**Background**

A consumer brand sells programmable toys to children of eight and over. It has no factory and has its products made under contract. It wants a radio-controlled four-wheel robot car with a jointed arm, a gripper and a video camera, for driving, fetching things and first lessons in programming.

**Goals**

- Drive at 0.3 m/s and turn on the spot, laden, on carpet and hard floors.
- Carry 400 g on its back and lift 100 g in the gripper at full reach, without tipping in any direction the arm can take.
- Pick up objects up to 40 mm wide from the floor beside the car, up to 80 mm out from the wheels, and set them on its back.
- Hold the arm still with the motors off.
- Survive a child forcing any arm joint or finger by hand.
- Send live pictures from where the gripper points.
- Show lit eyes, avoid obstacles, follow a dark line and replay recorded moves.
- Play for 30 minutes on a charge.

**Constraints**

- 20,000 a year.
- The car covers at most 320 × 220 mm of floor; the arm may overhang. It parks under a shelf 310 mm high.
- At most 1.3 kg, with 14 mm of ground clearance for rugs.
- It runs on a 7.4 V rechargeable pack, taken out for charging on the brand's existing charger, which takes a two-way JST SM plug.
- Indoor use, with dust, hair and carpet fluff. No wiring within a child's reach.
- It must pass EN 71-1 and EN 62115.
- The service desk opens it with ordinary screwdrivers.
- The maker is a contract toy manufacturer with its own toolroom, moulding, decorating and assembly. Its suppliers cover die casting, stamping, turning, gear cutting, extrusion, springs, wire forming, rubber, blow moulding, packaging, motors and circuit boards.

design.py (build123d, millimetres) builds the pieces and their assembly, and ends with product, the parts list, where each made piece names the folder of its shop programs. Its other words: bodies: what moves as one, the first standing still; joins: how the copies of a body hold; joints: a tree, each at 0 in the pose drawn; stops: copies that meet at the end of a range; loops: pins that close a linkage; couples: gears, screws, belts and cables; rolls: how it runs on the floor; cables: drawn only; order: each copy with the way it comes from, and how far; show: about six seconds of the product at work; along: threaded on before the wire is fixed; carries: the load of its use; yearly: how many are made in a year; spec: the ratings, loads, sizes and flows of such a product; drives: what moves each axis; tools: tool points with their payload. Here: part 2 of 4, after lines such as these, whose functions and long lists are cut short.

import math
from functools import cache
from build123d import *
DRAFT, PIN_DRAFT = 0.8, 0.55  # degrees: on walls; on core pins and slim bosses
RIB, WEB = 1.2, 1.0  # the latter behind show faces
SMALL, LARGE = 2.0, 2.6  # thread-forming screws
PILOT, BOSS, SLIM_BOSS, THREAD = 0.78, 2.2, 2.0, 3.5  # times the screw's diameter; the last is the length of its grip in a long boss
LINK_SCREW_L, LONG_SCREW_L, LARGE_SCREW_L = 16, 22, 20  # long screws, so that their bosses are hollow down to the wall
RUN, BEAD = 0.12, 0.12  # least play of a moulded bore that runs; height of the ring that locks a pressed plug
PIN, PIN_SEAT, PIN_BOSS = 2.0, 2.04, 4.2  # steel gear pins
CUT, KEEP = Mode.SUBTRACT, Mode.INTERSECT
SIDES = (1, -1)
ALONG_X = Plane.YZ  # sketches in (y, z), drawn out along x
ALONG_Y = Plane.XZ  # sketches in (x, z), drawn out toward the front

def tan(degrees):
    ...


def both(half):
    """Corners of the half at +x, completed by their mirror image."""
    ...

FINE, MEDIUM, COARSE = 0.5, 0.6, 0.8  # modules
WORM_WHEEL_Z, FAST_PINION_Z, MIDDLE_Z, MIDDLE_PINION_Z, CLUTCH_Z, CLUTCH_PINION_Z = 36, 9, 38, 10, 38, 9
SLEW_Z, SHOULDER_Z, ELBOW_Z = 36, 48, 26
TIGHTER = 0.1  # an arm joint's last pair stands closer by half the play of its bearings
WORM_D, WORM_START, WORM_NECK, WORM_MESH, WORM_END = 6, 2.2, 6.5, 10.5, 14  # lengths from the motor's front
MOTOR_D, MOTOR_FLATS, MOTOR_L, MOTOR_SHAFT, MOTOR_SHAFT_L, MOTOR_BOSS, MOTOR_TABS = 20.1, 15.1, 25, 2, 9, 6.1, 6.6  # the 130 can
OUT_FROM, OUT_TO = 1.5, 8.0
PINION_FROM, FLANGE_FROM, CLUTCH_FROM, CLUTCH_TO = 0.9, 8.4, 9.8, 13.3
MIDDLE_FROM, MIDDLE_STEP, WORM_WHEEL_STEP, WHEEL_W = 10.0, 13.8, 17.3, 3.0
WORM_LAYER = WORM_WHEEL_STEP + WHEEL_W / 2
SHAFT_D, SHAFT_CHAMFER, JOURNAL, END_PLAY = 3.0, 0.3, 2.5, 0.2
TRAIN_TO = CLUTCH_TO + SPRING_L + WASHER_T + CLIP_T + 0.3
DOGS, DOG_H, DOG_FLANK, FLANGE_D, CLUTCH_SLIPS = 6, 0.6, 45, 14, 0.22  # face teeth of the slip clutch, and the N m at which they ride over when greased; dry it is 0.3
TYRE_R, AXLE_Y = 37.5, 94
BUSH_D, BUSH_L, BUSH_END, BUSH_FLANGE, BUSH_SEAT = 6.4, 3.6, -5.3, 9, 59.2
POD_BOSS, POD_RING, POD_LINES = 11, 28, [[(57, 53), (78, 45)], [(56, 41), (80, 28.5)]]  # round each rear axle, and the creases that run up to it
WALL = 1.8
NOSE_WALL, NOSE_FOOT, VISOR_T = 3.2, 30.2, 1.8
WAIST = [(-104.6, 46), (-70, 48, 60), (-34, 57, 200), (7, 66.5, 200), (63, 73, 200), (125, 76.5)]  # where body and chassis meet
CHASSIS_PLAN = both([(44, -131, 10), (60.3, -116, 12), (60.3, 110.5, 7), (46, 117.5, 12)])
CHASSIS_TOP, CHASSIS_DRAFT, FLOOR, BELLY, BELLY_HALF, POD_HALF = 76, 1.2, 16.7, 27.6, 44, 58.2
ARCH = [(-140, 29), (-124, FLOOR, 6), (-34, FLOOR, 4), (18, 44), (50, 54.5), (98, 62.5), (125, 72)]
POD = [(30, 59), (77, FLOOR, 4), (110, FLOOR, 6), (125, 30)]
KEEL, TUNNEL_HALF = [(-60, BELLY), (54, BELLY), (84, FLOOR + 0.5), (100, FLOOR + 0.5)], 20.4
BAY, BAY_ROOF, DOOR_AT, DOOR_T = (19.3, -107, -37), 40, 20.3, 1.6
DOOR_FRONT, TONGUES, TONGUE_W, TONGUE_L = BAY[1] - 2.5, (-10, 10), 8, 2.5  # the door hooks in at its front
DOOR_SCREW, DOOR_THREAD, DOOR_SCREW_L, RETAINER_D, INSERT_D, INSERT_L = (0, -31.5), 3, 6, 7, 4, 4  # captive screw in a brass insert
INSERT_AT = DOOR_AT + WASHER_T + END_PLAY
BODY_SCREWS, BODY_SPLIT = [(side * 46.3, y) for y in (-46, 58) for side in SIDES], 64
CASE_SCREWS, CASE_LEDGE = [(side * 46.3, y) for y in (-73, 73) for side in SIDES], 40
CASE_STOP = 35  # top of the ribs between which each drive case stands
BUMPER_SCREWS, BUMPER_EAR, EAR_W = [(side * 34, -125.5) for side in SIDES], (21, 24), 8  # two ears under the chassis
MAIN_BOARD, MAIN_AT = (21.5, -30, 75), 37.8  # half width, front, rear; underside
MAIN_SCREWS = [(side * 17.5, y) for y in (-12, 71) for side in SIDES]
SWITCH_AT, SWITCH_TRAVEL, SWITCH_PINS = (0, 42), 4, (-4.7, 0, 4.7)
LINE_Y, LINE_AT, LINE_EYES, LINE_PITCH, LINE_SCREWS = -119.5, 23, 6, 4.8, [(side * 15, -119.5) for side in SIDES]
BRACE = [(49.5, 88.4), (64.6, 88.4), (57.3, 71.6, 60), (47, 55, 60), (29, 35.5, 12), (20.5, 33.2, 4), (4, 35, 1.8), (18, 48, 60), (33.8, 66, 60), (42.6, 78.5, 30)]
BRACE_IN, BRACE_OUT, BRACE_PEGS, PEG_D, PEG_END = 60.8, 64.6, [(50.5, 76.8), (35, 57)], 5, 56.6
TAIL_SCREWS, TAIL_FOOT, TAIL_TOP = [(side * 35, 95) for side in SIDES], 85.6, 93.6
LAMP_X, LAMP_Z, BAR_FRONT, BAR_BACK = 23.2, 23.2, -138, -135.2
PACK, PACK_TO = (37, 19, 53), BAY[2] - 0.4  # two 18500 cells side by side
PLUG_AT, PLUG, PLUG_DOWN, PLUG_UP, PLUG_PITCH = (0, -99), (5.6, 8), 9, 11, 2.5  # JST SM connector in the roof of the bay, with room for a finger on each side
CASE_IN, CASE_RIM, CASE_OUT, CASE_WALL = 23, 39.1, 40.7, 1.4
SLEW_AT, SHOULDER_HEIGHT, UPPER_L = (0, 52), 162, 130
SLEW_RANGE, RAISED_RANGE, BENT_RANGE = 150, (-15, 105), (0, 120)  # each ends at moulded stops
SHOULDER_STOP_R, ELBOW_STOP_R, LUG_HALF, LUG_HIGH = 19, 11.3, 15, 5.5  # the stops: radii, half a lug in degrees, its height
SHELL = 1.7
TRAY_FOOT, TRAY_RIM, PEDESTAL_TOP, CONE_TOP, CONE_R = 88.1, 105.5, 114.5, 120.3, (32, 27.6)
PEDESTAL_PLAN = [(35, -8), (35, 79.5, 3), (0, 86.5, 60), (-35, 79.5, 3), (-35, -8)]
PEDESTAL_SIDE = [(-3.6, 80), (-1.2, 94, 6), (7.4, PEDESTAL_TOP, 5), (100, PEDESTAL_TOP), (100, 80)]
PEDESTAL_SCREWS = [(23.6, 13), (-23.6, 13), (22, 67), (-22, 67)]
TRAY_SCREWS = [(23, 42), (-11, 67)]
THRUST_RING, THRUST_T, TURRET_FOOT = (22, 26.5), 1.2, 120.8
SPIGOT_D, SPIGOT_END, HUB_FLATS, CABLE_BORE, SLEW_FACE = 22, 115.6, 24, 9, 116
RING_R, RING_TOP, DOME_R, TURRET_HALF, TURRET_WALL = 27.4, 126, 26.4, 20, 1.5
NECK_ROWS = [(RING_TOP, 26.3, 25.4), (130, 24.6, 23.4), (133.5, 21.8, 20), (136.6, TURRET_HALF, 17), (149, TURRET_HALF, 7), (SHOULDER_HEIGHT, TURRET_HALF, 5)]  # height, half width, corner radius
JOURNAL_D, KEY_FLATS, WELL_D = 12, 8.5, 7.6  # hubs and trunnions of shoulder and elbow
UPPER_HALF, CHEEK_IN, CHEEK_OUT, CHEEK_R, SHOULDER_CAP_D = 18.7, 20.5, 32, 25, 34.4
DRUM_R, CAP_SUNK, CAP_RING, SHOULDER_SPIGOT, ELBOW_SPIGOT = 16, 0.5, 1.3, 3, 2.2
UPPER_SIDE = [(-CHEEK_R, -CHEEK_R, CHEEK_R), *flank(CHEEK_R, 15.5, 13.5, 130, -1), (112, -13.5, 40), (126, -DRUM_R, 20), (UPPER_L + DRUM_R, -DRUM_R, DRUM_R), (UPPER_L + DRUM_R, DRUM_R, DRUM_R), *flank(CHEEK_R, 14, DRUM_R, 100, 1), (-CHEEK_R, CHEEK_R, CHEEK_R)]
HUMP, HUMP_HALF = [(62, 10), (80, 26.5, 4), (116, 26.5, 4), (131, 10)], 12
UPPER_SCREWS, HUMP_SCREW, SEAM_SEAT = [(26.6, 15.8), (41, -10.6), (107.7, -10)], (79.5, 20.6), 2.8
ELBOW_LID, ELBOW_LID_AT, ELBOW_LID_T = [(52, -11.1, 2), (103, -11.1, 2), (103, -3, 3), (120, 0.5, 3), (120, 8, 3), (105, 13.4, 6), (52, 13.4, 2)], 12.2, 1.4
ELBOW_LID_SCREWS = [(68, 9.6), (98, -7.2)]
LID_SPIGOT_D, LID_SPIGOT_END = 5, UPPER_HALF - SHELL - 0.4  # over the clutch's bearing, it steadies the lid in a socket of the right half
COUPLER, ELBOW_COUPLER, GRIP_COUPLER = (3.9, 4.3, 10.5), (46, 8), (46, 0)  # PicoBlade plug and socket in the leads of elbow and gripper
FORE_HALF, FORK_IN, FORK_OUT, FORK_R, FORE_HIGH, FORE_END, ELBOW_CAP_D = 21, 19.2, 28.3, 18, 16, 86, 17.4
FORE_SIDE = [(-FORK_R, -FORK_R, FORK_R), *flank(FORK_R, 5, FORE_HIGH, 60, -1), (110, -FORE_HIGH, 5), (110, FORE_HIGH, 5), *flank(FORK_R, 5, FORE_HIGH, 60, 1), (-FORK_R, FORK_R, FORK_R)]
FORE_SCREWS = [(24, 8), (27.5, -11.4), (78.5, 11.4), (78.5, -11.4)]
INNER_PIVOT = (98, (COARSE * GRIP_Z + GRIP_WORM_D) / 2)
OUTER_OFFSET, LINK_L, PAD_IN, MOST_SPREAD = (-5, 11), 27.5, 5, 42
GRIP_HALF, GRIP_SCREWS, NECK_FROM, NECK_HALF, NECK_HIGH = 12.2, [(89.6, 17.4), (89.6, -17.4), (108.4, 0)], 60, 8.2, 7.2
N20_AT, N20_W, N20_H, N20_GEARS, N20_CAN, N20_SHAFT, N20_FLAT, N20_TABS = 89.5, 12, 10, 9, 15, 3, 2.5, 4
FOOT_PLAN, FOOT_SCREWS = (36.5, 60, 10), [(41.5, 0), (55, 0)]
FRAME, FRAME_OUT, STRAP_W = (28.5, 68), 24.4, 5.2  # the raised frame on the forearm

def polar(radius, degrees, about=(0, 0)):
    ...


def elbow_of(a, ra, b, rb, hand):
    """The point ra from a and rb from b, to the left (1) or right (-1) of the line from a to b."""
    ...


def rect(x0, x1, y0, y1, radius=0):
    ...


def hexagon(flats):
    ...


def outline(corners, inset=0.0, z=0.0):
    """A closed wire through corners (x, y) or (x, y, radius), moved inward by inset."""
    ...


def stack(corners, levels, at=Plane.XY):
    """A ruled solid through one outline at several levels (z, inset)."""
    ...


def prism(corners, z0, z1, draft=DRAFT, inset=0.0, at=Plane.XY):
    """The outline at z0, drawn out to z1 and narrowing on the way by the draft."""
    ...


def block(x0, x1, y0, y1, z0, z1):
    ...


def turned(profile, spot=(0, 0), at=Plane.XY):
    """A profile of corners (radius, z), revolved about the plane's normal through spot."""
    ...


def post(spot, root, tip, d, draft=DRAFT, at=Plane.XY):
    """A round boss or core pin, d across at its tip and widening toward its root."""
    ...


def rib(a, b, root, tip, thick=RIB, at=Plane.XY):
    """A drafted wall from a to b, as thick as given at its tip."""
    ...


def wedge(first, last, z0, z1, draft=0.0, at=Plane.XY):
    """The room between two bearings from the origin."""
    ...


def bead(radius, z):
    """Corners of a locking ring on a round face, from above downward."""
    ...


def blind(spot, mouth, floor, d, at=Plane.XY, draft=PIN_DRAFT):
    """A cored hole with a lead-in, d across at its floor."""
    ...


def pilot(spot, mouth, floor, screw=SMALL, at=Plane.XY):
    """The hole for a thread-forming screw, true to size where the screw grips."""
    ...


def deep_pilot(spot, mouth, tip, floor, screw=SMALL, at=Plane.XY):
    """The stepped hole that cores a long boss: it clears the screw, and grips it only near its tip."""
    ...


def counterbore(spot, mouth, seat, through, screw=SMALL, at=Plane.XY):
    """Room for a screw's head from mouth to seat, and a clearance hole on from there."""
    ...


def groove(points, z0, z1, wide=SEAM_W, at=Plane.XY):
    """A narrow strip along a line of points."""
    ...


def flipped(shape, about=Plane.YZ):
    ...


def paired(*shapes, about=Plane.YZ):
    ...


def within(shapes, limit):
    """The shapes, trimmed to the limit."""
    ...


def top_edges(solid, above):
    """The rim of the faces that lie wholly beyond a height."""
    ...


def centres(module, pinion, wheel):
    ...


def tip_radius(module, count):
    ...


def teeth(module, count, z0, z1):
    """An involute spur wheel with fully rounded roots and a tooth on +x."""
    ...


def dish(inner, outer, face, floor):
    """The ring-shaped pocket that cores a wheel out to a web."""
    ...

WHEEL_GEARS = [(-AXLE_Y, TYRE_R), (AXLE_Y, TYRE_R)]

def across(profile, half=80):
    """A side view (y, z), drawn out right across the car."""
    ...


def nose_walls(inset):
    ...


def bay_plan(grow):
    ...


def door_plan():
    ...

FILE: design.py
def tongue_windows():
    """They leave a ledge under each of the door's tongues."""
    return [block(x - TONGUE_W / 2 - 0.3, x + TONGUE_W / 2 + 0.3, DOOR_FRONT - TONGUE_L - 0.6, DOOR_FRONT + 0.2, DOOR_AT - DOOR_T - 0.08, DOOR_AT + 2.5) for x in TONGUES]


@cache
def chassis_hull(inset):
    """The arched tub, the pods of the rear axles and the keel between the arches."""
    def tub(profile, half):
        plan = [(math.copysign(min(abs(x), half), x), y, r) for x, y, r in CHASSIS_PLAN] if half > BELLY_HALF else rect(-half, half, -70, 110)
        side = prism([*profile, (profile[-1][0], 130), (profile[0][0], 130)], -80, 80, 0, inset, ALONG_X)
        return side & prism(plan, CHASSIS_TOP + 8, 14, CHASSIS_DRAFT, inset - 8 * tan(CHASSIS_DRAFT))

    tunnel = prism(rect(-TUNNEL_HALF - inset, TUNNEL_HALF + inset, 40, 140), FLOOR - 2, BELLY + inset, CHASSIS_DRAFT)
    return (tub(ARCH, 70).fuse(tub(POD, POD_HALF), tub(KEEL, BELLY_HALF)) - tunnel).solid()


def above_chassis():
    return across([(-190, NOSE_FOOT - 0.2), (WAIST[0][0] - 0.2, NOSE_FOOT - 0.2), (WAIST[0][0] + 0.1, WAIST[0][1] - 0.1), *((y, z - 0.1, *r) for y, z, *r in WAIST[1:]), (150, 77), (150, 130), (-190, 130)])


def chassis_openings():
    """Seats of the bushes and the brace's peg hole in the left flank."""
    r, flange = BUSH_D / 2, BUSH_FLANGE / 2 + 0.3
    seats = [turned([(0, 51), (r, 51), (r, BUSH_SEAT - 0.3), (r + 0.3, BUSH_SEAT), (flange, BUSH_SEAT), (flange + 0.2, 66), (0, 66)], spot, ALONG_X) for spot in WHEEL_GEARS]
    return [*seats, post(BRACE_PEGS[1], 55, 66, PEG_D, 0, ALONG_X)]


def ear_pockets(grow):
    """Where the bumper's ears lie, open downward and to the front."""
    half = EAR_W / 2 + 0.1 + grow
    return [prism(rect(x - half, x + half, -135, y + 4.1 + grow), BUMPER_EAR[1] - 0.05 + grow, 10, -DRAFT if grow == 0 else 0.0) for x, y in BUMPER_SCREWS]


def bumper_holes():
    return [post(spot, 8, BUMPER_EAR[1] + 0.5, SMALL + 0.2, 0.6) for spot in BUMPER_SCREWS]


def make_chassis():
    floor, keel = FLOOR + WALL, BELLY + WALL
    with BuildPart() as chassis:
        add(chassis_hull(0) - chassis_hull(WALL))
        add(above_chassis(), mode=CUT)
        add(prism(rect(-14.5, 14.5, -129.8, -112, 3), 21.5, FLOOR - 0.7, 3) - chassis_hull(WALL))  # box of the line sensors
        ring = turned([(POD_RING / 2 - 1.6, POD_HALF - WALL), (POD_RING / 2, POD_HALF - WALL), (POD_RING / 2 - 0.2, BUSH_SEAT), (POD_RING / 2 - 1.4, BUSH_SEAT)], WHEEL_GEARS[1], ALONG_X)
        add(paired(ring, post(WHEEL_GEARS[1], POD_HALF - WALL, BUSH_SEAT, POD_BOSS, 3, ALONG_X)))
        add(paired(*(groove(line, POD_HALF - 1.2, POD_HALF, at=ALONG_X) for line in POD_LINES)), mode=CUT)
        inner = [post(spot, FLOOR, BODY_SPLIT, 8.2, 0.55) for spot in BODY_SCREWS] + [post(spot, FLOOR, CASE_LEDGE, BOSS * LARGE - 0.4, 0.55) for spot in CASE_SCREWS]
        inner += [post(spot, FLOOR, MAIN_AT, BOSS * SMALL) for spot in MAIN_SCREWS] + [post(spot, FLOOR, LINE_AT, BOSS * SMALL) for spot in LINE_SCREWS]
        inner += [prism(bay_plan(WALL), FLOOR, BAY_ROOF + WALL, 0.6, -0.25), prism(door_plan(), FLOOR, DOOR_AT + 1.6, inset=-1.7), post(DOOR_SCREW, FLOOR, INSERT_AT + INSERT_L + 3, 2 * INSERT_D)]
        inner += paired(rib((7.2, SWITCH_AT[1] - 3), (7.2, SWITCH_AT[1] + 3), BELLY, keel + 3.6))  # back the switch
        inner += paired(prism(rect(BUSH_SEAT - BUSH_L - 0.3, BUSH_SEAT - 0.6, -AXLE_Y - 5.5, -AXLE_Y + 5.5), FLOOR, TYRE_R + 5.5, 0.55))
        inner += [rib(a, b, FLOOR, CASE_STOP) for x, y in CASE_SCREWS for a, b in ([(math.copysign(u, x), y) for u in ends] for ends in ((BAY[0] + 1.6, CASE_IN - 0.18), (CASE_OUT + 0.18, abs(x) - 1.5)))]
        inner += [prism(rect(x - half, x + half, -131, y + half), FLOOR, BUMPER_EAR[1] + high) for x, y in BUMPER_SCREWS for half, high in ((EAR_W / 2 + 2, WALL), (2.5, 7))]
        add(within(inner, chassis_hull(0.9)))
        add([prism(bay_plan(0), FLOOR, BAY_ROOF, 0.6, -0.25), prism(door_plan(), FLOOR - 0.1, DOOR_AT, inset=-0.2)], mode=CUT)
        add(paired(prism(rect(13, BAY[0] + 1, PACK_TO - PACK[2] - 1.65, PACK_TO - PACK[2] - 0.05), BAY_ROOF + 0.3, DOOR_AT + 3, 0.55)))  # keep the pack off its plug
        add([counterbore(spot, 10, BODY_SPLIT - 3, BODY_SPLIT - 1, LARGE) for spot in BODY_SCREWS] + [post(spot, BODY_SPLIT, BODY_SPLIT - 1, SLIM_BOSS * LARGE + 0.15, 0) for spot in BODY_SCREWS], mode=CUT)
        add([pilot(spot, CASE_LEDGE, 28, LARGE) for spot in CASE_SCREWS] + [pilot(spot, MAIN_AT, keel + 1) for spot in MAIN_SCREWS], mode=CUT)
        add([pilot(spot, LINE_AT, floor - 0.6) for spot in LINE_SCREWS], mode=CUT)
        add([*tongue_windows(), post(DOOR_SCREW, DOOR_AT, INSERT_AT, RETAINER_D + 0.4), post(DOOR_SCREW, DOOR_AT, INSERT_AT + INSERT_L + 1.4, INSERT_D, 0)], mode=CUT)
        add([*paired(*chassis_openings()), *ear_pockets(0), *(pilot(spot, BUMPER_EAR[1] - 0.05, BUMPER_EAR[1] + 5.8) for spot in BUMPER_SCREWS)], mode=CUT)
        add([prism(rect(side * LINE_EYES - 3, side * LINE_EYES + 3, LINE_Y - LINE_PITCH, LINE_Y + LINE_PITCH, 1), 15, floor + 1) for side in SIDES], mode=CUT)
        add(prism(rect(-4.5, 4.5, SWITCH_AT[1] - 2, SWITCH_AT[1] + 2, 0.5), BELLY - 1, keel + 1, 0), mode=CUT)
        with Locations((*PLUG_AT, BAY_ROOF + 1)):
            Box(PLUG[0] + 0.2, PLUG[1] + 0.2, 4, mode=CUT)
    return chassis.part


def make_battery_door():
    with BuildPart() as door:
        add(prism(door_plan(), DOOR_AT, DOOR_AT - DOOR_T))
        add([prism(rect(x - TONGUE_W / 2, x + TONGUE_W / 2, DOOR_FRONT - TONGUE_L, DOOR_FRONT + 2, 1), DOOR_AT, DOOR_AT - DOOR_T) for x in TONGUES])
        add(post(DOOR_SCREW, DOOR_AT, DOOR_AT - DOOR_T, DOOR_THREAD + 0.4, 0), mode=CUT)
        add([groove([(-8, y), (8, y)], DOOR_AT - DOOR_T, DOOR_AT - DOOR_T + 0.4, 1.2) for y in (-100, -97, -94)], mode=CUT)
    return door.part


BUMPER_ARCH = both([(36, 35), (50, 24), (64.9, 30), (64.9, 19), (60, 17.5), (48.2, 17.5), (34.6, 29)])
BUMPER_FRONT = [(36, -149), (50, -145), (64.4, -128.5), (65.5, -119)]


def behind_bumper():
    return prism(both([(45, BAR_BACK), (60.6, -121.5), (60.8, -119), (90, -119), (90, -90)]), 0, 60, 0)


def nose_room():
    return (nose_walls(-0.2) & across([(-175, NOSE_FOOT + 0.7), (-100, NOSE_FOOT - 0.15), (-100, 50), (-175, 50)])).solid()


def make_bumper():
    def plan(inset):
        """Seen from above, with a chamfer along the top of its bar."""
        return stack(both([*BUMPER_FRONT, (65.5, -100)]), [(0, inset), (32.8, inset), (36, inset + 3.2)])

    skirt = prism(both([(46, BAR_BACK - 2.2), (62.3, -123), (62.5, -118.5)]), 0, 60, 0)
    with BuildPart() as bumper:
        add(prism(BUMPER_ARCH, 118, 152, 0.6, at=ALONG_Y) & plan(0))
        add(prism(both([(37.5, 26.6), (45, 20.8)]), -BAR_BACK, -BAR_FRONT, 4, at=ALONG_Y))  # lower bar
        add([prism(rect(x - 0.8, x + 0.8, 24, 30.6), 130, 150, 0.6, -0.15, ALONG_Y) & across([(BAR_BACK, 23), (BAR_FRONT - 0.5, 23), (-147, 31), (BAR_BACK, 31)]) for x in (-1.7, 1.7)])  # struts
        add(paired(prism([(42, NOSE_FOOT - 0.2), (48, 21), (63, 21), (63, NOSE_FOOT - 0.2)], 118.5, 140, 0.6, at=ALONG_Y) & skirt))
        add([behind_bumper(), nose_room(), prism(BUMPER_ARCH, 118, 152, 0.6, 1.5, ALONG_Y) & plan(1.9)], mode=CUT)
        add([prism(rect(x - EAR_W / 2, x + EAR_W / 2, *BUMPER_EAR), -BAR_BACK + 0.3, -y - 4, 0.55, at=ALONG_Y) for x, y in BUMPER_SCREWS])
        add(bumper_holes(), mode=CUT)
        add(paired(prism(rect(LAMP_X - 6.35, LAMP_X + 6.35, LAMP_Z - 1.25, LAMP_Z + 1.25, 1), -BAR_FRONT + 1, -BAR_FRONT - 0.8, 0, at=ALONG_Y)), mode=CUT)
    return bumper.part


def make_fog_lamp():
    """Unlit trim."""
    with BuildPart() as lamp:
        add(stack(rect(-6.3, 6.3, -1.2, 1.2, 1), [(0, 0), (1.1, 0.03), (1.5, 0.4)]))
    return lamp.part


def brace():
    """The left brace, in (y, z) with its own z outward."""
    hook, face, r = 86.5, BRACE_OUT - 1.7, PEG_D / 2 + 0.048
    with BuildPart() as part:
        add(stack(BRACE, [(BRACE_IN, 0), (BRACE_OUT - 0.8, 0.05), (BRACE_OUT, 0.85)]))
        add(prism(BRACE, BRACE_IN, face, inset=2), mode=CUT)
        add(prism(rect(49.7, 63.6, hook, BRACE[0][1]), BRACE_IN, 51, 1.2))
        add([turned([(0, face + 0.1), (r + 0.6, face + 0.1), (r + 0.6, BRACE_IN), (r, BRACE_IN), *bead(r, PEG_END + 1), (r - 0.3, PEG_END), (0, PEG_END)], spot) for spot in BRACE_PEGS])  # ringed pegs
        add([post(spot, PEG_END, face, PEG_D - 2.2) for spot in BRACE_PEGS], mode=CUT)
        add(prism([(85, 66), (89, 66), (89, 61)], 40, 70, 0, at=ALONG_X), mode=CUT)  # bevel over the deck's edge
        add(groove([(10, 36.5), (20.6, 46.6), (36.3, 64.5), (45.3, 77), (50.3, 84.5)], BRACE_OUT - 0.4, BRACE_OUT + 1, 0.9), mode=CUT)
    return part.part


def make_left_brace():
    return brace()


def make_right_brace():
    return mirror(brace(), Plane.XY)


def make_tail_plate():
    plan, under = both([(40, 87, 3), (46, 101, 3), (41, 110, 3)]), TAIL_TOP - 3.6
    with BuildPart() as tail:
        add(stack(plan, [(under, 0), (TAIL_TOP - 1, 0.1), (TAIL_TOP, 1.1)]))
        add(prism(plan, under, TAIL_TOP - 1.6, inset=1.6), mode=CUT)
        add([post(spot, TAIL_TOP - 1.5, TAIL_FOOT, 4.6) for spot in TAIL_SCREWS] + [rib((x, y - 5.5), (x, y + 5.5), TAIL_TOP - 1.5, TAIL_FOOT + 0.1, 1.6) for x, y in TAIL_SCREWS])
        add([pilot(spot, TAIL_FOOT, TAIL_TOP - 1.4) for spot in TAIL_SCREWS], mode=CUT)
    return tail.part


# ================================================================ Arm trains: motor, worm, worm wheel, middle gear, slip clutch, output
class Train:
    """Centres of one train in its host's plane; the layers run along z from face."""

    def __init__(self, output, count, clutch_way, worm_wheel, hand, motor_way, worm_side, face):
        self.output, self.count, self.worm_wheel, self.face = output, count, worm_wheel, face
        self.clutch = polar(centres(COARSE, CLUTCH_PINION_Z, count) - TIGHTER, clutch_way, output)
        self.middle = elbow_of(worm_wheel, centres(FINE, FAST_PINION_Z, MIDDLE_Z), self.clutch, centres(MEDIUM, MIDDLE_PINION_Z, CLUTCH_Z), hand)
        self.mesh = polar((FINE * WORM_WHEEL_Z + WORM_D) / 2, motor_way + 90 * worm_side, worm_wheel)
        self.motor = Plane((*polar(-WORM_MESH, motor_way, self.mesh), face + WORM_LAYER), x_dir=polar(1, motor_way), z_dir=(0, 0, 1))  # x along its shaft
        self.worm_side = worm_side
        self.ratio = WORM_WHEEL_Z * MIDDLE_Z / FAST_PINION_Z * CLUTCH_Z / MIDDLE_PINION_Z * count / CLUTCH_PINION_Z

    def seats(self, side):
        """(centre, bearing face, hole) of the two pins and the shaft, on the output's side (-1) or the other (1)."""
        faces = (MIDDLE_STEP - END_PLAY, MIDDLE_FROM, END_PLAY) if side < 0 else (WORM_WHEEL_STEP + WHEEL_W, MIDDLE_STEP + WHEEL_W, TRAIN_TO - END_PLAY)
        return [(spot, self.face + at + side * END_PLAY, d) for spot, at, d in zip((self.worm_wheel, self.middle, self.clutch), faces, (PIN_SEAT, PIN_SEAT, SHAFT_D + RUN))]

    def bosses(self, side, wall):
        return [post(spot, wall + side * 0.3, mouth, d + 1.9, 0.6) for spot, mouth, d in self.seats(side) if (wall - mouth) * side > 0]

    def holes(self, side, pin_end):
        shaft_end = self.face + (TRAIN_TO + JOURNAL + 0.2 if side > 0 else -JOURNAL - 0.2)
        return [blind(spot, mouth, pin_end if d < SHAFT_D else shaft_end, d) for spot, mouth, d in self.seats(side)]

    def cradle(self, side, wall, lying):
        """Two saddles and two end stops for the motor, from a wall."""
        root, half = wall + side * 0.3 - self.motor.origin.Z, (MOTOR_D if lying else MOTOR_FLATS) / 2
        can = Rot(0, 90, 0) * post((0, 0), 0, -MOTOR_L, MOTOR_D + 0.06, 0)
        can &= block(-30, 1, -12, 12, -MOTOR_FLATS / 2 - 0.03, MOTOR_FLATS / 2 + 0.03) if lying else prism(rect(-30, 1, -half - 0.1, half + 0.1), 0, side * 12, 0.55)
        saddles = [rib((x, -half - 2.2), (x, half + 2.2), root, side * 0.5) - can for x in (-5, -16)]
        stops = [rib((x, -3), (x, 3), root, side * near) for x, near in ((0.75, 4), (-MOTOR_L - 0.75, 3.6 if lying else 7.6))]
        return [self.motor * solid for shape in saddles + stops for solid in shape.solids()]


DOWNWARD = Plane((*SLEW_AT, 0), x_dir=(1, 0, 0), z_dir=(0, 0, -1))  # the slew train's plane: y ahead, z down
SLEW_TRAIN = Train((0, 0), SLEW_Z, 77.5, (-5.3, 32.8), 1, 90, 1, -SLEW_FACE)
SHOULDER_TRAIN = Train((0, 0), SHOULDER_Z, -70.8, (-0.7, 0.8), 1, 90, 1, -15.4)
ELBOW_TRAIN = Train((UPPER_L, 0), ELBOW_Z, 163, (90.4, 8.8), 1, 0, -1, -14.5)
SLEW_PINS, ELBOW_PINS, SHOULDER_PINS = (-112, 22), (-16, 28), (-8.6, 16)  # where each pair of pins starts, and their length


def output_gear(train, collar, key_end):
    """A joint's last gear: its hub runs in the wall and keys into the next link."""
    near, far, neck = train.face + OUT_FROM, train.face + OUT_TO, -collar
    with BuildPart() as gear:
        add(teeth(COARSE, train.count, near, far))
        add([post((0, 0), near + 0.1, neck, JOURNAL_D - 0.14, 0.52), prism(hexagon(KEY_FLATS), neck, -key_end, 0.6)])
        add([dish(0.1, COARSE * train.count / 2 - 3, far, near + 2.2), post((0, 0), far, neck + 2, 6.6), pilot((0, 0), -key_end, neck + 2, LARGE)], mode=CUT)
    return gear.part


SHOULDER_KEY_END, ELBOW_KEY_END = CHEEK_OUT - 5.8, FORK_OUT - 4.6


def make_shoulder_gear():
    return output_gear(SHOULDER_TRAIN, CHEEK_IN - 0.1, SHOULDER_KEY_END)


def make_elbow_gear():
    return output_gear(ELBOW_TRAIN, FORK_IN - 0.1, ELBOW_KEY_END)


# ================================================================ Pedestal and slew bearing
SLEW_SCREWS = [polar(7.4, turn) for turn in (0, 120, 240)]
SLEW_PEGS, SLEW_PEG_D, SLEW_WEB = [polar(7.6, turn) for turn in (60, 180, 300)], 4, 2  # they carry the torque from gear to hub
SLEW_LUG, CHANNEL_FLOOR, COLLAR_END = 180 - SLEW_RANGE, CONE_TOP - 2.2, SLEW_FACE + 0.4  # the stop lug spans so many degrees, and so does its bridge


def pedestal_hull(inset):
    return prism(PEDESTAL_PLAN, 84, 120, 0.7, inset) & prism(PEDESTAL_SIDE, -50, 50, 0, inset, ALONG_X)


def below_pedestal():
    skirt = across([(-20, TRAY_FOOT + 0.3), (8, TRAY_FOOT + 0.3), (14, TRAY_RIM, 2), (41.5, TRAY_RIM, 0.6), (41.8, TRAY_FOOT - 0.2), (53.4, TRAY_FOOT - 0.2), (58.5, TRAY_RIM), (110, TRAY_RIM), (110, 70), (-20, 70)])
    corners = paired(prism([(22, 80), (26, TRAY_FOOT + 0.3), (34.7, 90, 7), (36, 100), (60, 100), (60, 80)], -13, 20, 0, at=ALONG_Y))
    return skirt.fuse(*corners).solid()


def make_pedestal():
    under, ring_seat = PEDESTAL_TOP - SHELL, TURRET_FOOT - THRUST_T

    def roof(spot):
        return (COLLAR_END if math.dist(spot, SLEW_AT) < CONE_R[1] else under) - 0.2

    with BuildPart() as pedestal:
        outer = pedestal_hull(0).solid()
        add(outer.chamfer(0.9, None, [e for e in outer.edges() if e.bounding_box().min.Z > 93 and abs(e.center().X) > 30 and e.length > 1 or e.bounding_box().min.Z > 114 and e.center().Y > 78]))
        add([groove([(x, -8), (x, 82)], 92, 116) - pedestal_hull(0.3) for x in (-CONE_R[0] - 0.5, CONE_R[0] + 0.5)], mode=CUT)  # sets off the rim along each side
        add(turned([(0, under), (CONE_R[0], under), (CONE_R[0], PEDESTAL_TOP), (CONE_R[1], CONE_TOP), (0, CONE_TOP)], SLEW_AT) & pedestal_hull(0.95).fuse(block(-40, 40, 0, 90, PEDESTAL_TOP, 125)))
        add([pedestal_hull(SHELL), below_pedestal()], mode=CUT)
        add(turned([(0, under), (CONE_R[0] - 1.2, under), (CONE_R[1] - 0.7, ring_seat - SHELL), (22.4, ring_seat - SHELL), (22.2, COLLAR_END), (0, COLLAR_END)], SLEW_AT), mode=CUT)
        channel = turned([(13.2, CONE_TOP), (13.4, CHANNEL_FLOOR), (20.4, CHANNEL_FLOOR), (20.6, CONE_TOP)], SLEW_AT)
        bridge = Pos(*SLEW_AT) * wedge(270, 270 + SLEW_LUG, 110, 125)
        add([channel - bridge, turned(rect(THRUST_RING[0] - 0.1, THRUST_RING[1] + 0.1, ring_seat, CONE_TOP), SLEW_AT)], mode=CUT)  # the bridge stops the turret's lug
        inner = [post(spot, ring_seat - 1, TRAY_FOOT + 1.5, SLIM_BOSS * LARGE, 0.55) for spot in PEDESTAL_SCREWS] + [post(spot, ring_seat - 1, TRAY_FOOT + 4.4, BOSS * SMALL - 0.2, 0.55) for spot in TRAY_SCREWS]
        inner += [DOWNWARD * s for s in SLEW_TRAIN.bosses(-1, -under)[:2] + SLEW_TRAIN.bosses(-1, -COLLAR_END)[2:]]
        inner += [DOWNWARD * (SLEW_TRAIN.motor * post((x, 1.5), SLEW_FACE - WORM_LAYER - ring_seat + 0.8, -MOTOR_FLATS / 2 - 0.03, 3)) for x in (-5, -18)]  # hold the motor down
        add(within(inner, pedestal_hull(0.9).fuse(post(SLEW_AT, under, CHANNEL_FLOOR - 0.1, 2 * CONE_R[1] + 1, 25))))
        add([blind(SLEW_AT, CONE_TOP, COLLAR_END - 0.1, SPIGOT_D + 0.1), *(DOWNWARD * s for s in SLEW_TRAIN.holes(-1, SLEW_PINS[0] - 0.2))], mode=CUT)
        add([deep_pilot(spot, TRAY_FOOT + 1.5, TRAY_FOOT - 3.2 + LARGE_SCREW_L, roof(spot), LARGE) for spot in PEDESTAL_SCREWS], mode=CUT)
        add([deep_pilot(spot, TRAY_FOOT + 4.4, TRAY_FOOT + 2.6 + LONG_SCREW_L, roof(spot)) for spot in TRAY_SCREWS], mode=CUT)
    return pedestal.part


def make_pedestal_tray():
    floor = TRAY_FOOT + 1.5

    def hull(inset, z):
        return Solid.make_loft([outline(rect(-29.2, 29.2, 7.4, 73.5, 3), inset, z), outline(rect(-29.6, 29.6, 7, 77.5, 3), inset, TRAY_RIM + 1.5)], ruled=True)

    with BuildPart() as tray:
        add([hull(0, TRAY_FOOT), prism(PEDESTAL_PLAN, TRAY_RIM, TRAY_RIM + 1.5, 0, SHELL + 0.45) & block(-40, 40, 8, 90, 80, 120)])
        add(hull(1.5, floor), mode=CUT)
        inner = [DOWNWARD * s for s in SLEW_TRAIN.bosses(1, -floor) + SLEW_TRAIN.cradle(1, -floor, True)] + [post(spot, floor - 0.3, TRAY_FOOT + 4.4, 7) for spot in TRAY_SCREWS]
        add(within(inner, hull(0.7, TRAY_FOOT + 0.5)))
        add([DOWNWARD * s for s in SLEW_TRAIN.holes(1, SLEW_PINS[0] + SLEW_PINS[1] + 0.2)], mode=CUT)
        add([counterbore(spot, TRAY_FOOT, TRAY_FOOT + 2.6, TRAY_FOOT + 4.4) for spot in TRAY_SCREWS], mode=CUT)
        add([post(spot, TRAY_FOOT, floor, LARGE + 0.4, 0) for spot in PEDESTAL_SCREWS] + [post((2, SLEW_AT[1] + 2), TRAY_FOOT, floor, 11, 0)], mode=CUT)
    return tray.part


def make_thrust_ring():
    with BuildPart() as ring:
        with BuildSketch():
            Circle(THRUST_RING[1])
            Circle(THRUST_RING[0], mode=CUT)
        extrude(amount=THRUST_T)
    return ring.part


def make_slew_gear():
    """Pegged and screwed under the slew hub, it also keeps the turret down."""
    low, high, shoulder = SLEW_FACE - OUT_TO, SLEW_FACE - OUT_FROM, COLLAR_END - 0.25
    with BuildPart() as gear:
        add([teeth(COARSE, SLEW_Z, low, high), post((0, 0), high, shoulder, 26.4)])
        add([dish(0.1, 11.4, low, SPIGOT_END - SLEW_WEB), post((0, 0), shoulder, SPIGOT_END, SPIGOT_D + 0.05), post((0, 0), low, shoulder, CABLE_BORE, 0)], mode=CUT)
        add([post(spot, low, shoulder, SMALL + 0.3, 0) for spot in SLEW_SCREWS] + [post(spot, low, SPIGOT_END, SLEW_PEG_D + 0.16, 0) for spot in SLEW_PEGS], mode=CUT)
    return gear.part


HUB_FLANGE = (TURRET_FOOT + TURRET_WALL, TURRET_FOOT + TURRET_WALL + 1.3)


def make_slew_hub():
    peg, tip = SLEW_PEG_D / 2, SPIGOT_END - SLEW_WEB
    with BuildPart() as hub:
        add(turned([(0, SPIGOT_END), (SPIGOT_D / 2 - 0.4, SPIGOT_END), (SPIGOT_D / 2 - 0.06, SPIGOT_END + 0.4), (SPIGOT_D / 2, TURRET_FOOT), (0, TURRET_FOOT)]))
        add([prism(hexagon(HUB_FLATS), HUB_FLANGE[0], TURRET_FOOT), post((0, 0), *HUB_FLANGE, 34)])
        add(turned([(0, HUB_FLANGE[1]), (10.6, HUB_FLANGE[1]), (9.3, HUB_FLANGE[0] - 0.5), (9.2, SPIGOT_END + 1.6), (0, SPIGOT_END + 1.6)]), mode=CUT)
        add([post(spot, SPIGOT_END + 1, SPIGOT_END + 6.6, BOSS * SMALL) for spot in SLEW_SCREWS])
        add([turned([(0, SPIGOT_END + 0.5), (peg, SPIGOT_END + 0.5), (peg, tip + 0.3), (peg - 0.3, tip), (0, tip)], spot) for spot in SLEW_PEGS])
        add([post((0, 0), SPIGOT_END, SPIGOT_END + 2, CABLE_BORE, 0), *(pilot(spot, SPIGOT_END, SPIGOT_END + 6.6) for spot in SLEW_SCREWS)], mode=CUT)
    return hub.part


# ================================================================ Turret and links: x ahead, y up, z to the robot's right; side -1 is the left half
UPRIGHT = Plane((0, -SHOULDER_HEIGHT, 0), x_dir=(1, 0, 0), z_dir=(0, 1, 0))  # the turret's plan, z as height over the floor
GEARCASE_PLAN = [(-21.8, -36.3), (21.5, -36.3, 3), (21.5, 0, 12), (8, 12.4, 10), (-16.5, 12.4, 4), (-21.8, 0, 4)]
GEARCASE_SCREWS = [(18.8, -31.6), (-1.8, -33.3), (-12.7, 9.2)]  # through the whole turret; into its left half; into the lid

LID_FROM, LID_TO, GEARCASE_FLOOR, GEARCASE_TO = (SHOULDER_TRAIN.face + at for at in (FLANGE_FROM, CLUTCH_FROM, TRAIN_TO + 2.5, TRAIN_TO + 3.9))
LID_RELIEF = 0.3  # under and round the clutch wheel
DOME_SCREW, THROUGH_SEAT = polar(23, 140), -11


def journal(side, train, half):
    """The bore on a joint's axis: the gear's hub enters the left one from inside, the trunnion the right one from outside."""
    if side < 0:
        return blind(train.output, train.face + OUT_FROM - END_PLAY, -half, JOURNAL_D + 0.04)
    return blind(train.output, half, half - 3.4, JOURNAL_D + 0.06)


def stop_walls(radius, wide, first, last, wall, root, tip):
    """Two opposite arcs about a joint's axis on its left side, whose drafted ends meet those of the other link."""
    foot = wide / 2 + abs(tip - root) * tan(DRAFT)
    ring = turned([(radius - foot, -root), (radius + foot, -root), (radius + wide / 2, -tip), (radius - wide / 2, -tip)])
    return [ring & wedge(first + turn, last + turn, 0.5 - wall, -wall - 15, math.copysign(DRAFT, tip - root)) for turn in (0, 180)]


def stop_lugs(radius, wall):
    """They stand out from a wall into the hollow cheek of the next link."""
    return stop_walls(radius, 3, 90 - LUG_HALF, 90 + LUG_HALF, wall, wall - 0.5, wall + LUG_HIGH)


def stop_ribs(radius, wall, inner, outer, least, most):
    """In a cheek, they let it turn from least to most between the lugs."""
    return stop_walls(radius, 2.4, 90 + LUG_HALF - least, 270 - LUG_HALF - most, wall, outer - 1.2, inner)


def half_space(side):
    return block(-200, 200, -200, 200, 0, side * 100)


def neck_plan(half, radius):
    """A section of the turret, crowned in front and behind for draft."""
    return both([(DOME_R - 0.3, -half, radius), (DOME_R, 0), (DOME_R - 0.3, half, radius)])


@cache
def turret_hull(inset):
    """A ring, a neck that flows into a drum, and the drum's top."""
    rows = [UPRIGHT * outline(neck_plan(half, radius), inset, z) for z, half, radius in NECK_ROWS]
    front = [(0, -TURRET_HALF + inset), *((x - inset, y - math.copysign(inset, y) * bool(y), *(v - inset for v in r)) for x, y, *r in neck_plan(*NECK_ROWS[-1][1:])[:3]), (0, TURRET_HALF - inset)]
    drum = turned(front) & block(-40, 40, 0, 40, -40, 40)
    if inset:
        ring = post((0, 0), TURRET_FOOT, RING_TOP, 2 * (RING_R - inset), 0, UPRIGHT)
        floor = both([(30, TURRET_FOOT - 5), (30, TURRET_FOOT + inset + 0.14), (0, TURRET_FOOT + inset - 0.18)])  # thickens outward, for draft
        ring -= prism(floor, -40, 40, 0, at=Plane((0, -SHOULDER_HEIGHT, 0), x_dir=(0, 0, -1), z_dir=(1, 0, 0)))
    else:
        ring = turned([(0, TURRET_FOOT), (RING_R, TURRET_FOOT), (RING_R, RING_TOP - 1), (RING_R + 0.4, RING_TOP - 0.7), (RING_R + 0.4, RING_TOP + 0.4), (RING_R - 2.4, RING_TOP + 1.6), (0, RING_TOP + 1.6)], at=UPRIGHT)
    return ring.fuse(Solid.make_loft(rows[:4]), Solid.make_loft(rows[3:], ruled=True), drum).clean().solid()


def dome_slot():
    return prism(rect(-6, 40, -18.5, 40), 1, -4) - prism(rect(-10, 17, -25, 17), 2, -5, 0)


def thumb_notch():
    return prism(rect(-29, -25, -4.4, 4.4, 0.6), 24.3, 45, -3, at=ALONG_X)


def turret_half(side):
    wall, foot = side * (TURRET_HALF - TURRET_WALL), TURRET_FOOT - SHOULDER_HEIGHT
    outer, room = turret_hull(0), turret_hull(TURRET_WALL)
    through, mount, _ = GEARCASE_SCREWS
    with BuildPart() as half:
        add((outer - room) & half_space(side))
        add(prism(rect(-7, 2, foot + 1.8, foot + 7), side * 24.6, side * 29.2, 3) - room)  # latch, moulded solid
        add(prism(rect(DOME_R - 1.1, DOME_R + 0.3, -35.3, -29.6), 0, side * 4.4))  # plate under the thumb notch
        inner = [rib((-7, y), (7, y), side * 27, side * 14.5) for y in [HUB_FLANGE[1] - SHOULDER_HEIGHT + 0.68]] + [prism(rect(22.9, 27, -30.6, -23.4), 0, side * 16, -0.6)]
        if side < 0:
            inner += [post((0, 0), wall - 0.3, SHOULDER_TRAIN.face + OUT_FROM - END_PLAY, JOURNAL_D + 3.4), SHOULDER_TRAIN.bosses(-1, wall)[2]]
            inner += [post(through, -27, LID_FROM, 6.6), post(mount, -27, LID_FROM, BOSS * SMALL), post(DOME_SCREW, -20, 1, BOSS * SMALL)]
        else:
            inner += [post((0, 0), wall + 0.3, wall - 1.5, JOURNAL_D + 3.4), post(through, 27, GEARCASE_TO, BOSS * SMALL), post(DOME_SCREW, 20, 0, 6.6), post((12, 5), 27, GEARCASE_TO + 0.05, 3)]
        add(within(inner, turret_hull(0.7)))
        add(journal(side, SHOULDER_TRAIN, TURRET_HALF), mode=CUT)
        add(prism(hexagon(HUB_FLATS + 0.1), TURRET_FOOT - 1, HUB_FLANGE[0] + 0.3, 0, at=UPRIGHT), mode=CUT)
        add(thumb_notch(), mode=CUT)
        if side < 0:
            add(stop_lugs(SHOULDER_STOP_R, TURRET_HALF))
            add(dome_slot(), mode=CUT)
            add([counterbore(through, -28, THROUGH_SEAT, LID_FROM), pilot(mount, LID_FROM, -17), pilot(DOME_SCREW, 1, -7), SHOULDER_TRAIN.holes(-1, 0)[2]], mode=CUT)
        else:
            add(turned(rect(14.2, 20.1, CHANNEL_FLOOR + 0.35, TURRET_FOOT + 0.5), at=UPRIGHT) & wedge(180, 180 + SLEW_LUG, 110, 125, at=UPRIGHT))  # the slew's stop lug
            add([pilot(through, GEARCASE_TO, 16.5), counterbore(DOME_SCREW, 22, 2.6, 1), post(DOME_SCREW, -0.1, 1.05, BOSS * SMALL + 0.1)], mode=CUT)
    return half.part


def make_left_turret():
    return turret_half(-1)


def make_right_turret():
    return turret_half(1)


def motor_pod(grow):
    half = MOTOR_FLATS / 2 + 0.12 + grow
    trough = prism(rect(-MOTOR_L - 0.12 - grow, 0.12 + grow, -half, half), 2, 14, 0.55)
    return SHOULDER_TRAIN.motor * (trough & (Rot(0, 90, 0) * post((0, 0), 5, -30, MOTOR_D + 0.1 + 2 * grow, 0)))


def terminal_notch():
    return SHOULDER_TRAIN.motor * prism(rect(-MOTOR_L - 4, -MOTOR_L + 0.5, -3.4, 3.4), -10, 7.3, 0.6)


def make_shoulder_gearcase():
    with BuildPart() as case:
        add([prism(GEARCASE_PLAN, LID_TO, GEARCASE_TO, 0.55), motor_pod(1.25)])
        add([prism(GEARCASE_PLAN, LID_TO, GEARCASE_FLOOR, 0.55, 1.25), motor_pod(0)], mode=CUT)
        tubes = [post(spot, GEARCASE_FLOOR + 0.3, LID_TO + 5 * (spot == GEARCASE_SCREWS[2]), 4.8, 0.55) for spot in GEARCASE_SCREWS]
        add(within(SHOULDER_TRAIN.bosses(1, GEARCASE_FLOOR) + tubes, prism(GEARCASE_PLAN, LID_TO, GEARCASE_TO, 0.55, 0.5)))
        add([terminal_notch(), *SHOULDER_TRAIN.holes(1, SHOULDER_PINS[0] + SHOULDER_PINS[1] + 0.1), *(post(spot, GEARCASE_TO, LID_TO, SMALL + 0.2, 0.52) for spot in GEARCASE_SCREWS)], mode=CUT)
    return case.part


def make_gearcase_lid():
    closing = GEARCASE_SCREWS[2]
    with BuildPart() as lid:
        add(prism(GEARCASE_PLAN, LID_TO, LID_FROM))
        add([SHOULDER_TRAIN.bosses(-1, LID_TO)[0], post(closing, LID_TO - 0.3, LID_TO + 5, 3.6), *(post(spot, LID_FROM + 0.1, SHOULDER_PINS[0] - 1.4, PIN_BOSS) for spot, *_ in SHOULDER_TRAIN.seats(-1)[:2])])
        add(SHOULDER_TRAIN.motor * block(-MOTOR_L - 0.1, 0.1, -4.55, 4.55, -12, -8), mode=CUT)  # the can lies in this window
        add([post(SHOULDER_TRAIN.clutch, LID_FROM, LID_TO, FLANGE_D + 0.8, 0), pilot(closing, LID_TO + 5, LID_FROM)], mode=CUT)
        add(post(SHOULDER_TRAIN.clutch, LID_TO, LID_TO - LID_RELIEF, 2 * (tip_radius(MEDIUM, CLUTCH_Z) + LID_RELIEF), 10), mode=CUT)
        add(SHOULDER_TRAIN.holes(-1, SHOULDER_PINS[0] - 0.1)[:2] + [post(spot, LID_FROM, LID_TO, SMALL + 0.3, 0) for spot in GEARCASE_SCREWS[:2]], mode=CUT)
    return lid.part


def link_hull(profile, flare, edge, side, inset):
    """Half a link: its side view, drawn out to a face that flares up to the cheek, with rounded edges."""
    face = [(0, -1), (0, flare[0][1] - inset), *((r - inset * 0.3, z - inset, *rest) for r, z, *rest in flare), (200, flare[-1][1] - inset), (200, -1)]
    solid = (prism(profile, 0, 40, DRAFT, inset) & (Rot(0, 0, 180) * turned(face))).solid()
    solid = solid.fillet(edge - inset, top_edges(solid, 5))
    return solid if side > 0 else flipped(solid, Plane.XY)


@cache
def upper_hull(side, inset):
    hull = link_hull(UPPER_SIDE, [(19.5, CHEEK_OUT), (38, UPPER_HALF, 45)], 3.4, side, inset)
    return hull.fuse(stack(HUMP, [(0, inset), (side * (HUMP_HALF - 1.5 - inset / 2), inset + 0.15), (side * (HUMP_HALF - inset), inset + 1.6 - inset / 2)])).solid()


def shoulder_gap(side):
    """The opening of the upper arm's fork; the cheeks have no inner wall"""
    return stack([(-45, -45), (37, -45), (37, -8, 8), (22.5, 17, 30), (4, 45), (-45, 45)], [(side * z, inset) for z, inset in ((-1, 0), (12, 0.3), (16, 0.9), (18.8, 2.2), (CHEEK_IN, 4.6))])


def cheek(side, inner, outer, cap_d, key_end):
    """What a cheek has on its axis: (to add, to cut). The left one takes the gear's key, the right one carries a trunnion that passes the leads."""
    floor = key_end + 1.4
    recess = [post((0, 0), side * (outer + 1), side * (outer - CAP_SUNK), cap_d + 0.3, 2), blind((0, 0), side * (outer - CAP_SUNK), side * floor, WELL_D, draft=0)]
    ring = side * (outer - CAP_SUNK - CAP_RING)
    recess.append(turned([(0, ring + 0.5), *bead(WELL_D / 2, ring), (0, ring - 0.5)]))
    if side < 0:
        return [post((0, 0), -outer + 1, -inner, 13)], [*recess, prism(hexagon(KEY_FLATS + 0.08), -inner + 0.1, -key_end, 0.6), post((0, 0), -floor, -key_end, LARGE + 0.3, 0)]
    tip = inner - 4.2
    slot = prism(rect(0, 9, -2.2, 2.2), tip - 0.1, key_end)
    return [post((0, 0), outer - 1, inner, 13.6), turned([(0, inner), (JOURNAL_D / 2 - 0.04, inner), (JOURNAL_D / 2 - 0.08, tip + 0.4), (JOURNAL_D / 2 - 0.45, tip), (0, tip)])], [*recess, post((0, 0), tip, key_end, 8.4), slot]


def seam_bosses(side, spots, wall, floor):
    """Screw bosses of a link: the left ones, cored down to floor, enter the right ones, where the heads lie. (to add, to cut)"""
    if side < 0:
        tip = SEAM_SEAT - LINK_SCREW_L
        return [post(spot, -wall, 1, BOSS * SMALL, 0.55) for spot in spots], [pilot(spot, 1, -9) if spot == HUMP_SCREW else deep_pilot(spot, 1, tip, -floor) for spot in spots]
    return [post(spot, wall, 0, 6.8, 0.55) for spot in spots], [s for spot in spots for s in (counterbore(spot, wall + 3, SEAM_SEAT, 1), post(spot, -0.1, 1.05, BOSS * SMALL + 0.1))]


def seam_webs(spots, wall):
    """They tie the left bosses to the nearest wall."""
    return [rib((x, y), (x, y + math.copysign(6, y)), -wall, 0, WEB) for x, y in spots]


def coupler_ribs(spot, wall):
    """A lead's coupler is tacked between them with hot-melt."""
    (x, y), apart = spot, (COUPLER[1] + RIB) / 2 + 0.05
    return [rib((x - 3.5, y + side * apart), (x + 3.5, y + side * apart), -wall, -0.5) for side in SIDES]


def upper_half(side):
    wall, elbow = side * (UPPER_HALF - SHELL), ELBOW_TRAIN.output
    hub, hub_holes = cheek(side, CHEEK_IN, CHEEK_OUT, SHOULDER_CAP_D, SHOULDER_KEY_END)
    inner, holes = seam_bosses(side, [*UPPER_SCREWS, HUMP_SCREW, *(ELBOW_LID_SCREWS if side < 0 else [])], 28, UPPER_HALF - SHELL - 0.2)
    if side < 0:
        inner += [*seam_webs([*UPPER_SCREWS[1:], HUMP_SCREW], 28), *ELBOW_TRAIN.bosses(side, wall), *ELBOW_TRAIN.cradle(side, wall, False), *coupler_ribs(ELBOW_COUPLER, UPPER_HALF)]
        holes += ELBOW_TRAIN.holes(side, ELBOW_PINS[0] - 0.2)
    else:
        mouth = ELBOW_LID_AT + ELBOW_LID_T + END_PLAY  # of the socket for the elbow lid's spigot
        inner.append(post(ELBOW_TRAIN.clutch, wall + 0.3, mouth, LID_SPIGOT_D + 0.1 + 2 * WEB))
        holes.append(blind(ELBOW_TRAIN.clutch, mouth, wall, LID_SPIGOT_D + 0.1))
    with BuildPart() as half:
        add([upper_hull(side, 0), prism([(104, 24), (104.8, 32.8), (108.6, 33.2), (108.2, 24)], 0, side * (HUMP_HALF - 2))])  # with the lug on its back
        add([upper_hull(side, SHELL), shoulder_gap(side)], mode=CUT)
        collar = post(elbow, wall + side * 0.3, ELBOW_TRAIN.face + OUT_FROM - END_PLAY if side < 0 else wall - 1.5, JOURNAL_D + 3.4)
        limit = upper_hull(side, 0.8).fuse(block(20, 140, -11.6, 13, side * 0.1, -side * 1.05), *(post(spot, side * 0.1, -side * 1.05, 5) for spot in (*UPPER_SCREWS, HUMP_SCREW)))
        add(hub + within([*inner, collar], limit))
        add([*hub_holes, *holes, journal(side, ELBOW_TRAIN, UPPER_HALF)], mode=CUT)
        add(groove([(54, 13), (73, 13), (77, 9.5), (99.5, 9.5), (102, 13.2)], side * (UPPER_HALF - 0.3), side * 20), mode=CUT)  # outline of the back panel
        add(prism(rect(101, 105, -20, -13.2), 0, side * 9), mode=CUT)
        if side > 0:
            add(prism(rect(41.6, 52.4, -7.4, 0.4), UPPER_HALF - 0.6, UPPER_HALF - 2.6))
            add(prism(rect(43, 51, -6, -1), 24, UPPER_HALF - 1.2, 3), mode=CUT)  # pocket in the flank
        else:
            add(stop_ribs(SHOULDER_STOP_R, TURRET_HALF, CHEEK_IN, CHEEK_OUT, *RAISED_RANGE) + [Pos(*elbow) * lug for lug in stop_lugs(ELBOW_STOP_R, UPPER_HALF)])
    return half.part


def make_left_upper_arm():
    return upper_half(-1)


def make_right_upper_arm():
    return upper_half(1)


def make_elbow_lid():
    """Screwed into the left upper arm, it holds the motor, the pins and the clutch before the arm is closed."""
    top, r = ELBOW_LID_AT + ELBOW_LID_T, LID_SPIGOT_D / 2
    tubes, holes = seam_bosses(1, ELBOW_LID_SCREWS, ELBOW_LID_AT + 0.3, 0)
    half = math.sqrt((MOTOR_D / 2) ** 2 - (ELBOW_LID_AT - ELBOW_TRAIN.motor.origin.Z) ** 2) + 0.02
    with BuildPart() as lid:
        add([prism(ELBOW_LID, ELBOW_LID_AT, top), *tubes, *ELBOW_TRAIN.bosses(1, ELBOW_LID_AT)])
        add(turned([(0, top), (r + 0.03, top), (r, LID_SPIGOT_END - 0.3), (r - 0.3, LID_SPIGOT_END), (0, LID_SPIGOT_END)], ELBOW_TRAIN.clutch))
        add(ELBOW_TRAIN.motor * block(-MOTOR_L - 0.15, 0.15, -half, half, 0, MOTOR_D), mode=CUT)  # the can lies in this window
        add([*holes, *ELBOW_TRAIN.holes(1, sum(ELBOW_PINS) + 0.2), post(ELBOW_TRAIN.clutch, LID_SPIGOT_END, top - 3.2, SHAFT_D)], mode=CUT)
    return lid.part


def cap(d, rise, spigot):
    """A domed cap, seated at z = 0, whose hollow spigot covers the hub's screw and has a ring that springs into a groove."""
    r = WELL_D / 2 + 0.045
    with BuildPart() as part:
        with BuildSketch(Plane.XZ):
            with BuildLine():
                Polyline((0, 1.1 + rise), (0, 0.4 + rise / 2), (WELL_D / 2 - 1, 0.4 + rise / 2), (WELL_D / 2 - 0.95, -spigot), (WELL_D / 2 - 0.1, -spigot), (r, 0.3 - spigot), *bead(r, -CAP_RING)[::-1], (r, 0), (d / 2, 0), (d / 2, 1.1))
                TangentArc((0, 1.1 + rise), (d / 2, 1.1), tangent=(1, 0))
            make_face()
        revolve(axis=Axis.Z)
    return part.part


def make_shoulder_cap():
    return cap(SHOULDER_CAP_D, 1.0, SHOULDER_SPIGOT)


def make_elbow_cap():
    return cap(ELBOW_CAP_D, 1.0, ELBOW_SPIGOT)


@cache
def fore_hull(side, inset):
    hull = link_hull(FORE_SIDE, [(13.5, FORK_OUT), (24.5, FORE_HALF, 22)], 2.6, side, inset)
    frame = prism([(FRAME[0], -11.5, 7), (FRAME[1], -11.5, 7), (FRAME[1], FORE_HIGH - 0.5), (FRAME[0], FORE_HIGH - 0.5)], side * 12, side * (FRAME_OUT if inset == 0 else FRAME_OUT - 2 - inset), 3, inset)
    return (hull.fuse(frame) & prism(rect(-40, FORE_END, -40, 40), 0, side * 40, DRAFT, inset)).solid()


def elbow_gap(side):
    return stack([(-35, -35), (30, -35), (25.4, -16), (20.5, -8, 10), (17.5, 8, 10), (4, 35), (-35, 35)], [(-side * 1.0, 0), (side * FORK_IN, 0.4)])


def fore_notches(side):
    """Openings for the camera's foot and the gripper's neck."""
    x0, x1, half = FOOT_PLAN
    return [prism(rect(x0 - 0.2, x1 + 0.2, FORE_HIGH - 3, 25), -side, side * (half + 0.12), 0.6), prism(rect(FORE_END - 3, 95, -NECK_HIGH - 0.2, NECK_HIGH + 0.2), -side, side * (NECK_HALF + 0.1), 0.6)]


def fore_half(side):
    hub, hub_holes = cheek(side, FORK_IN, FORK_OUT, ELBOW_CAP_D, ELBOW_KEY_END)
    inner, holes = seam_bosses(side, FORE_SCREWS, 25, FORE_HALF - SHELL - 0.4)
    if side < 0:
        inner += seam_webs(FORE_SCREWS[1:], 25) + coupler_ribs(GRIP_COUPLER, FRAME_OUT)
    with BuildPart() as half:
        add(fore_hull(side, 0))
        for x in (FRAME[0] + 0.3, FRAME[1] - STRAP_W - 0.3):  # the frame's straps over the top
            add(prism(rect(x, x + STRAP_W, 10, FORE_HIGH + 2), 0, side * (FRAME_OUT - 0.1)) & prism([(0, 0), (0, side * 33), (24, side * 17), (24, 0)], 0, 90, 0, at=ALONG_X))
        add(stack(rect(FRAME[0] + STRAP_W + 0.8, FRAME[1] - STRAP_W - 0.8, 12, FORE_HIGH + 2.6), [(0, 0), (side * 13.6, 0.15), (side * 14.4, 0.95)]))  # saddle of the camera
        add([prism(rect(80.5, 84.5, -6.5, 6.5), side * 20, side * 23, 4), prism(rect(81, 84, -2.6, 2.6), side * 22, side * 25.5, 4)])  # the gripper's latch, moulded solid
        add(prism(rect(FRAME[1] - 1, FRAME[1] + 3, 9, 12, 0.6), side * 20, side * (FORE_HALF + 1.2), 6))  # tab ahead of the frame
        add([fore_hull(side, SHELL), elbow_gap(side), *fore_notches(side)], mode=CUT)
        add(prism(rect(FRAME[0] + STRAP_W + 0.4, FRAME[1] - STRAP_W - 0.4, -6.5, 13, 2.5), side * 26, side * (FRAME_OUT - 2), 8), mode=CUT)  # panel inside the raised frame
        add([post((72, -7), side * 22, side * (FORE_HALF - 0.5), 1.8, 10), *(prism(rect(81, 84, y - 0.6, y + 0.6), side * 22, side * (FORE_HALF - 0.6), 2) for y in (-7.6, 7.6))], mode=CUT)  # dimple, and slots beside the latch
        add(groove([(44, -11.8), (44, -18)], -side, side * 22) - fore_hull(side, 0.3), mode=CUT)  # seam round the underside
        neck_rib = rib((68, -15), (68, 15), side * 22, side * 0.3) - prism(rect(60, 75, -NECK_HIGH - 0.15, NECK_HIGH + 0.15), 0, side * (NECK_HALF + 0.1), 0.6)
        foot_rib = rib((40, FORE_HIGH - SHELL - 2.5), (58, FORE_HIGH - SHELL - 2.5), side * 22, side * 9)
        add(hub + within([*inner, neck_rib, foot_rib], fore_hull(side, 0.8).fuse(block(15, 84, -15, 15, side * 0.1, -side * 3))))
        add(hub_holes + holes, mode=CUT)
        if side < 0:
            add(stop_ribs(ELBOW_STOP_R, UPPER_HALF, FORK_IN, FORK_OUT, -BENT_RANGE[1], -BENT_RANGE[0]))
            add(prism(rect(39, 61, -5.5, -0.5, 1.5), -22.3, -24.9, 20))  # shelf with six dimples
            add([post((41.5 + 3.5 * k, -3), -26, -24.4, 1.2, 5) for k in range(6)] + [groove([(60, 10), (46, 10), (46, 0.5)], -22.1, -24)], mode=CUT)
        else:
            add(prism(rect(35.8, 60.8, -5, 11.5, 2), 22.3, 23.5, 5))  # plate with four dimples, moulded in
            add([post((x, y), 25, 23, 1.8, 5) for x in (38.6, 58) for y in (-2.2, 8.7)] + [groove([(43.5, 9), (41.8, 6.5), (49.5, -2), (55.5, 6.5)], 23.2, 25)], mode=CUT)
    return half.part


def make_left_forearm():
    return fore_half(-1)


def make_right_forearm():
    return fore_half(1)


# ================================================================ Gripper, in plan: x ahead, y left, z up
OUTER_PIVOT = (INNER_PIVOT[0] + OUTER_OFFSET[0], INNER_PIVOT[1] + OUTER_OFFSET[1])
CLOSED = math.degrees(math.asin((PAD_IN + 0.05 - INNER_PIVOT[1]) / LINK_L))
GRIP_MESH, GRIP_WORM_END, GRIP_NOSE = INNER_PIVOT[0] - N20_AT, 14, 110
HUB_HIGH, EAR_IN, EAR_OUT, OUTER_W, PIVOT_PIN_L, FINGER_PIN_L = 6.3, 6.5, 9, 4.3, 20, 18
PRONG_IN, PRONG_OUT, PRONG_R, FORK_ROOT = 4.3, 6.6, 5.8, 8.6  # the inner link's fork, in which its wheel lies
FORK_RIB, FORK_END, FORK_GIVE, GRIP_FLANK = 8.8, 14.5, 0.2, 40  # the ribs on its prongs; room for the spring to open each prong; lean of its face tooth
GRIP_WHEEL_TOP, GRIP_SEAT = PRONG_IN - DOG_H - 0.1, -8.6  # so that the wheel can lift; under the screws' heads


def sideways(spots):
    return [(x, side * y) for x, y in spots for side in SIDES]


def mirrored(half):
    """Corners of the half at +y, completed by their mirror image."""
    return half + [(x, -y, *rest) for x, y, *rest in reversed(half)]
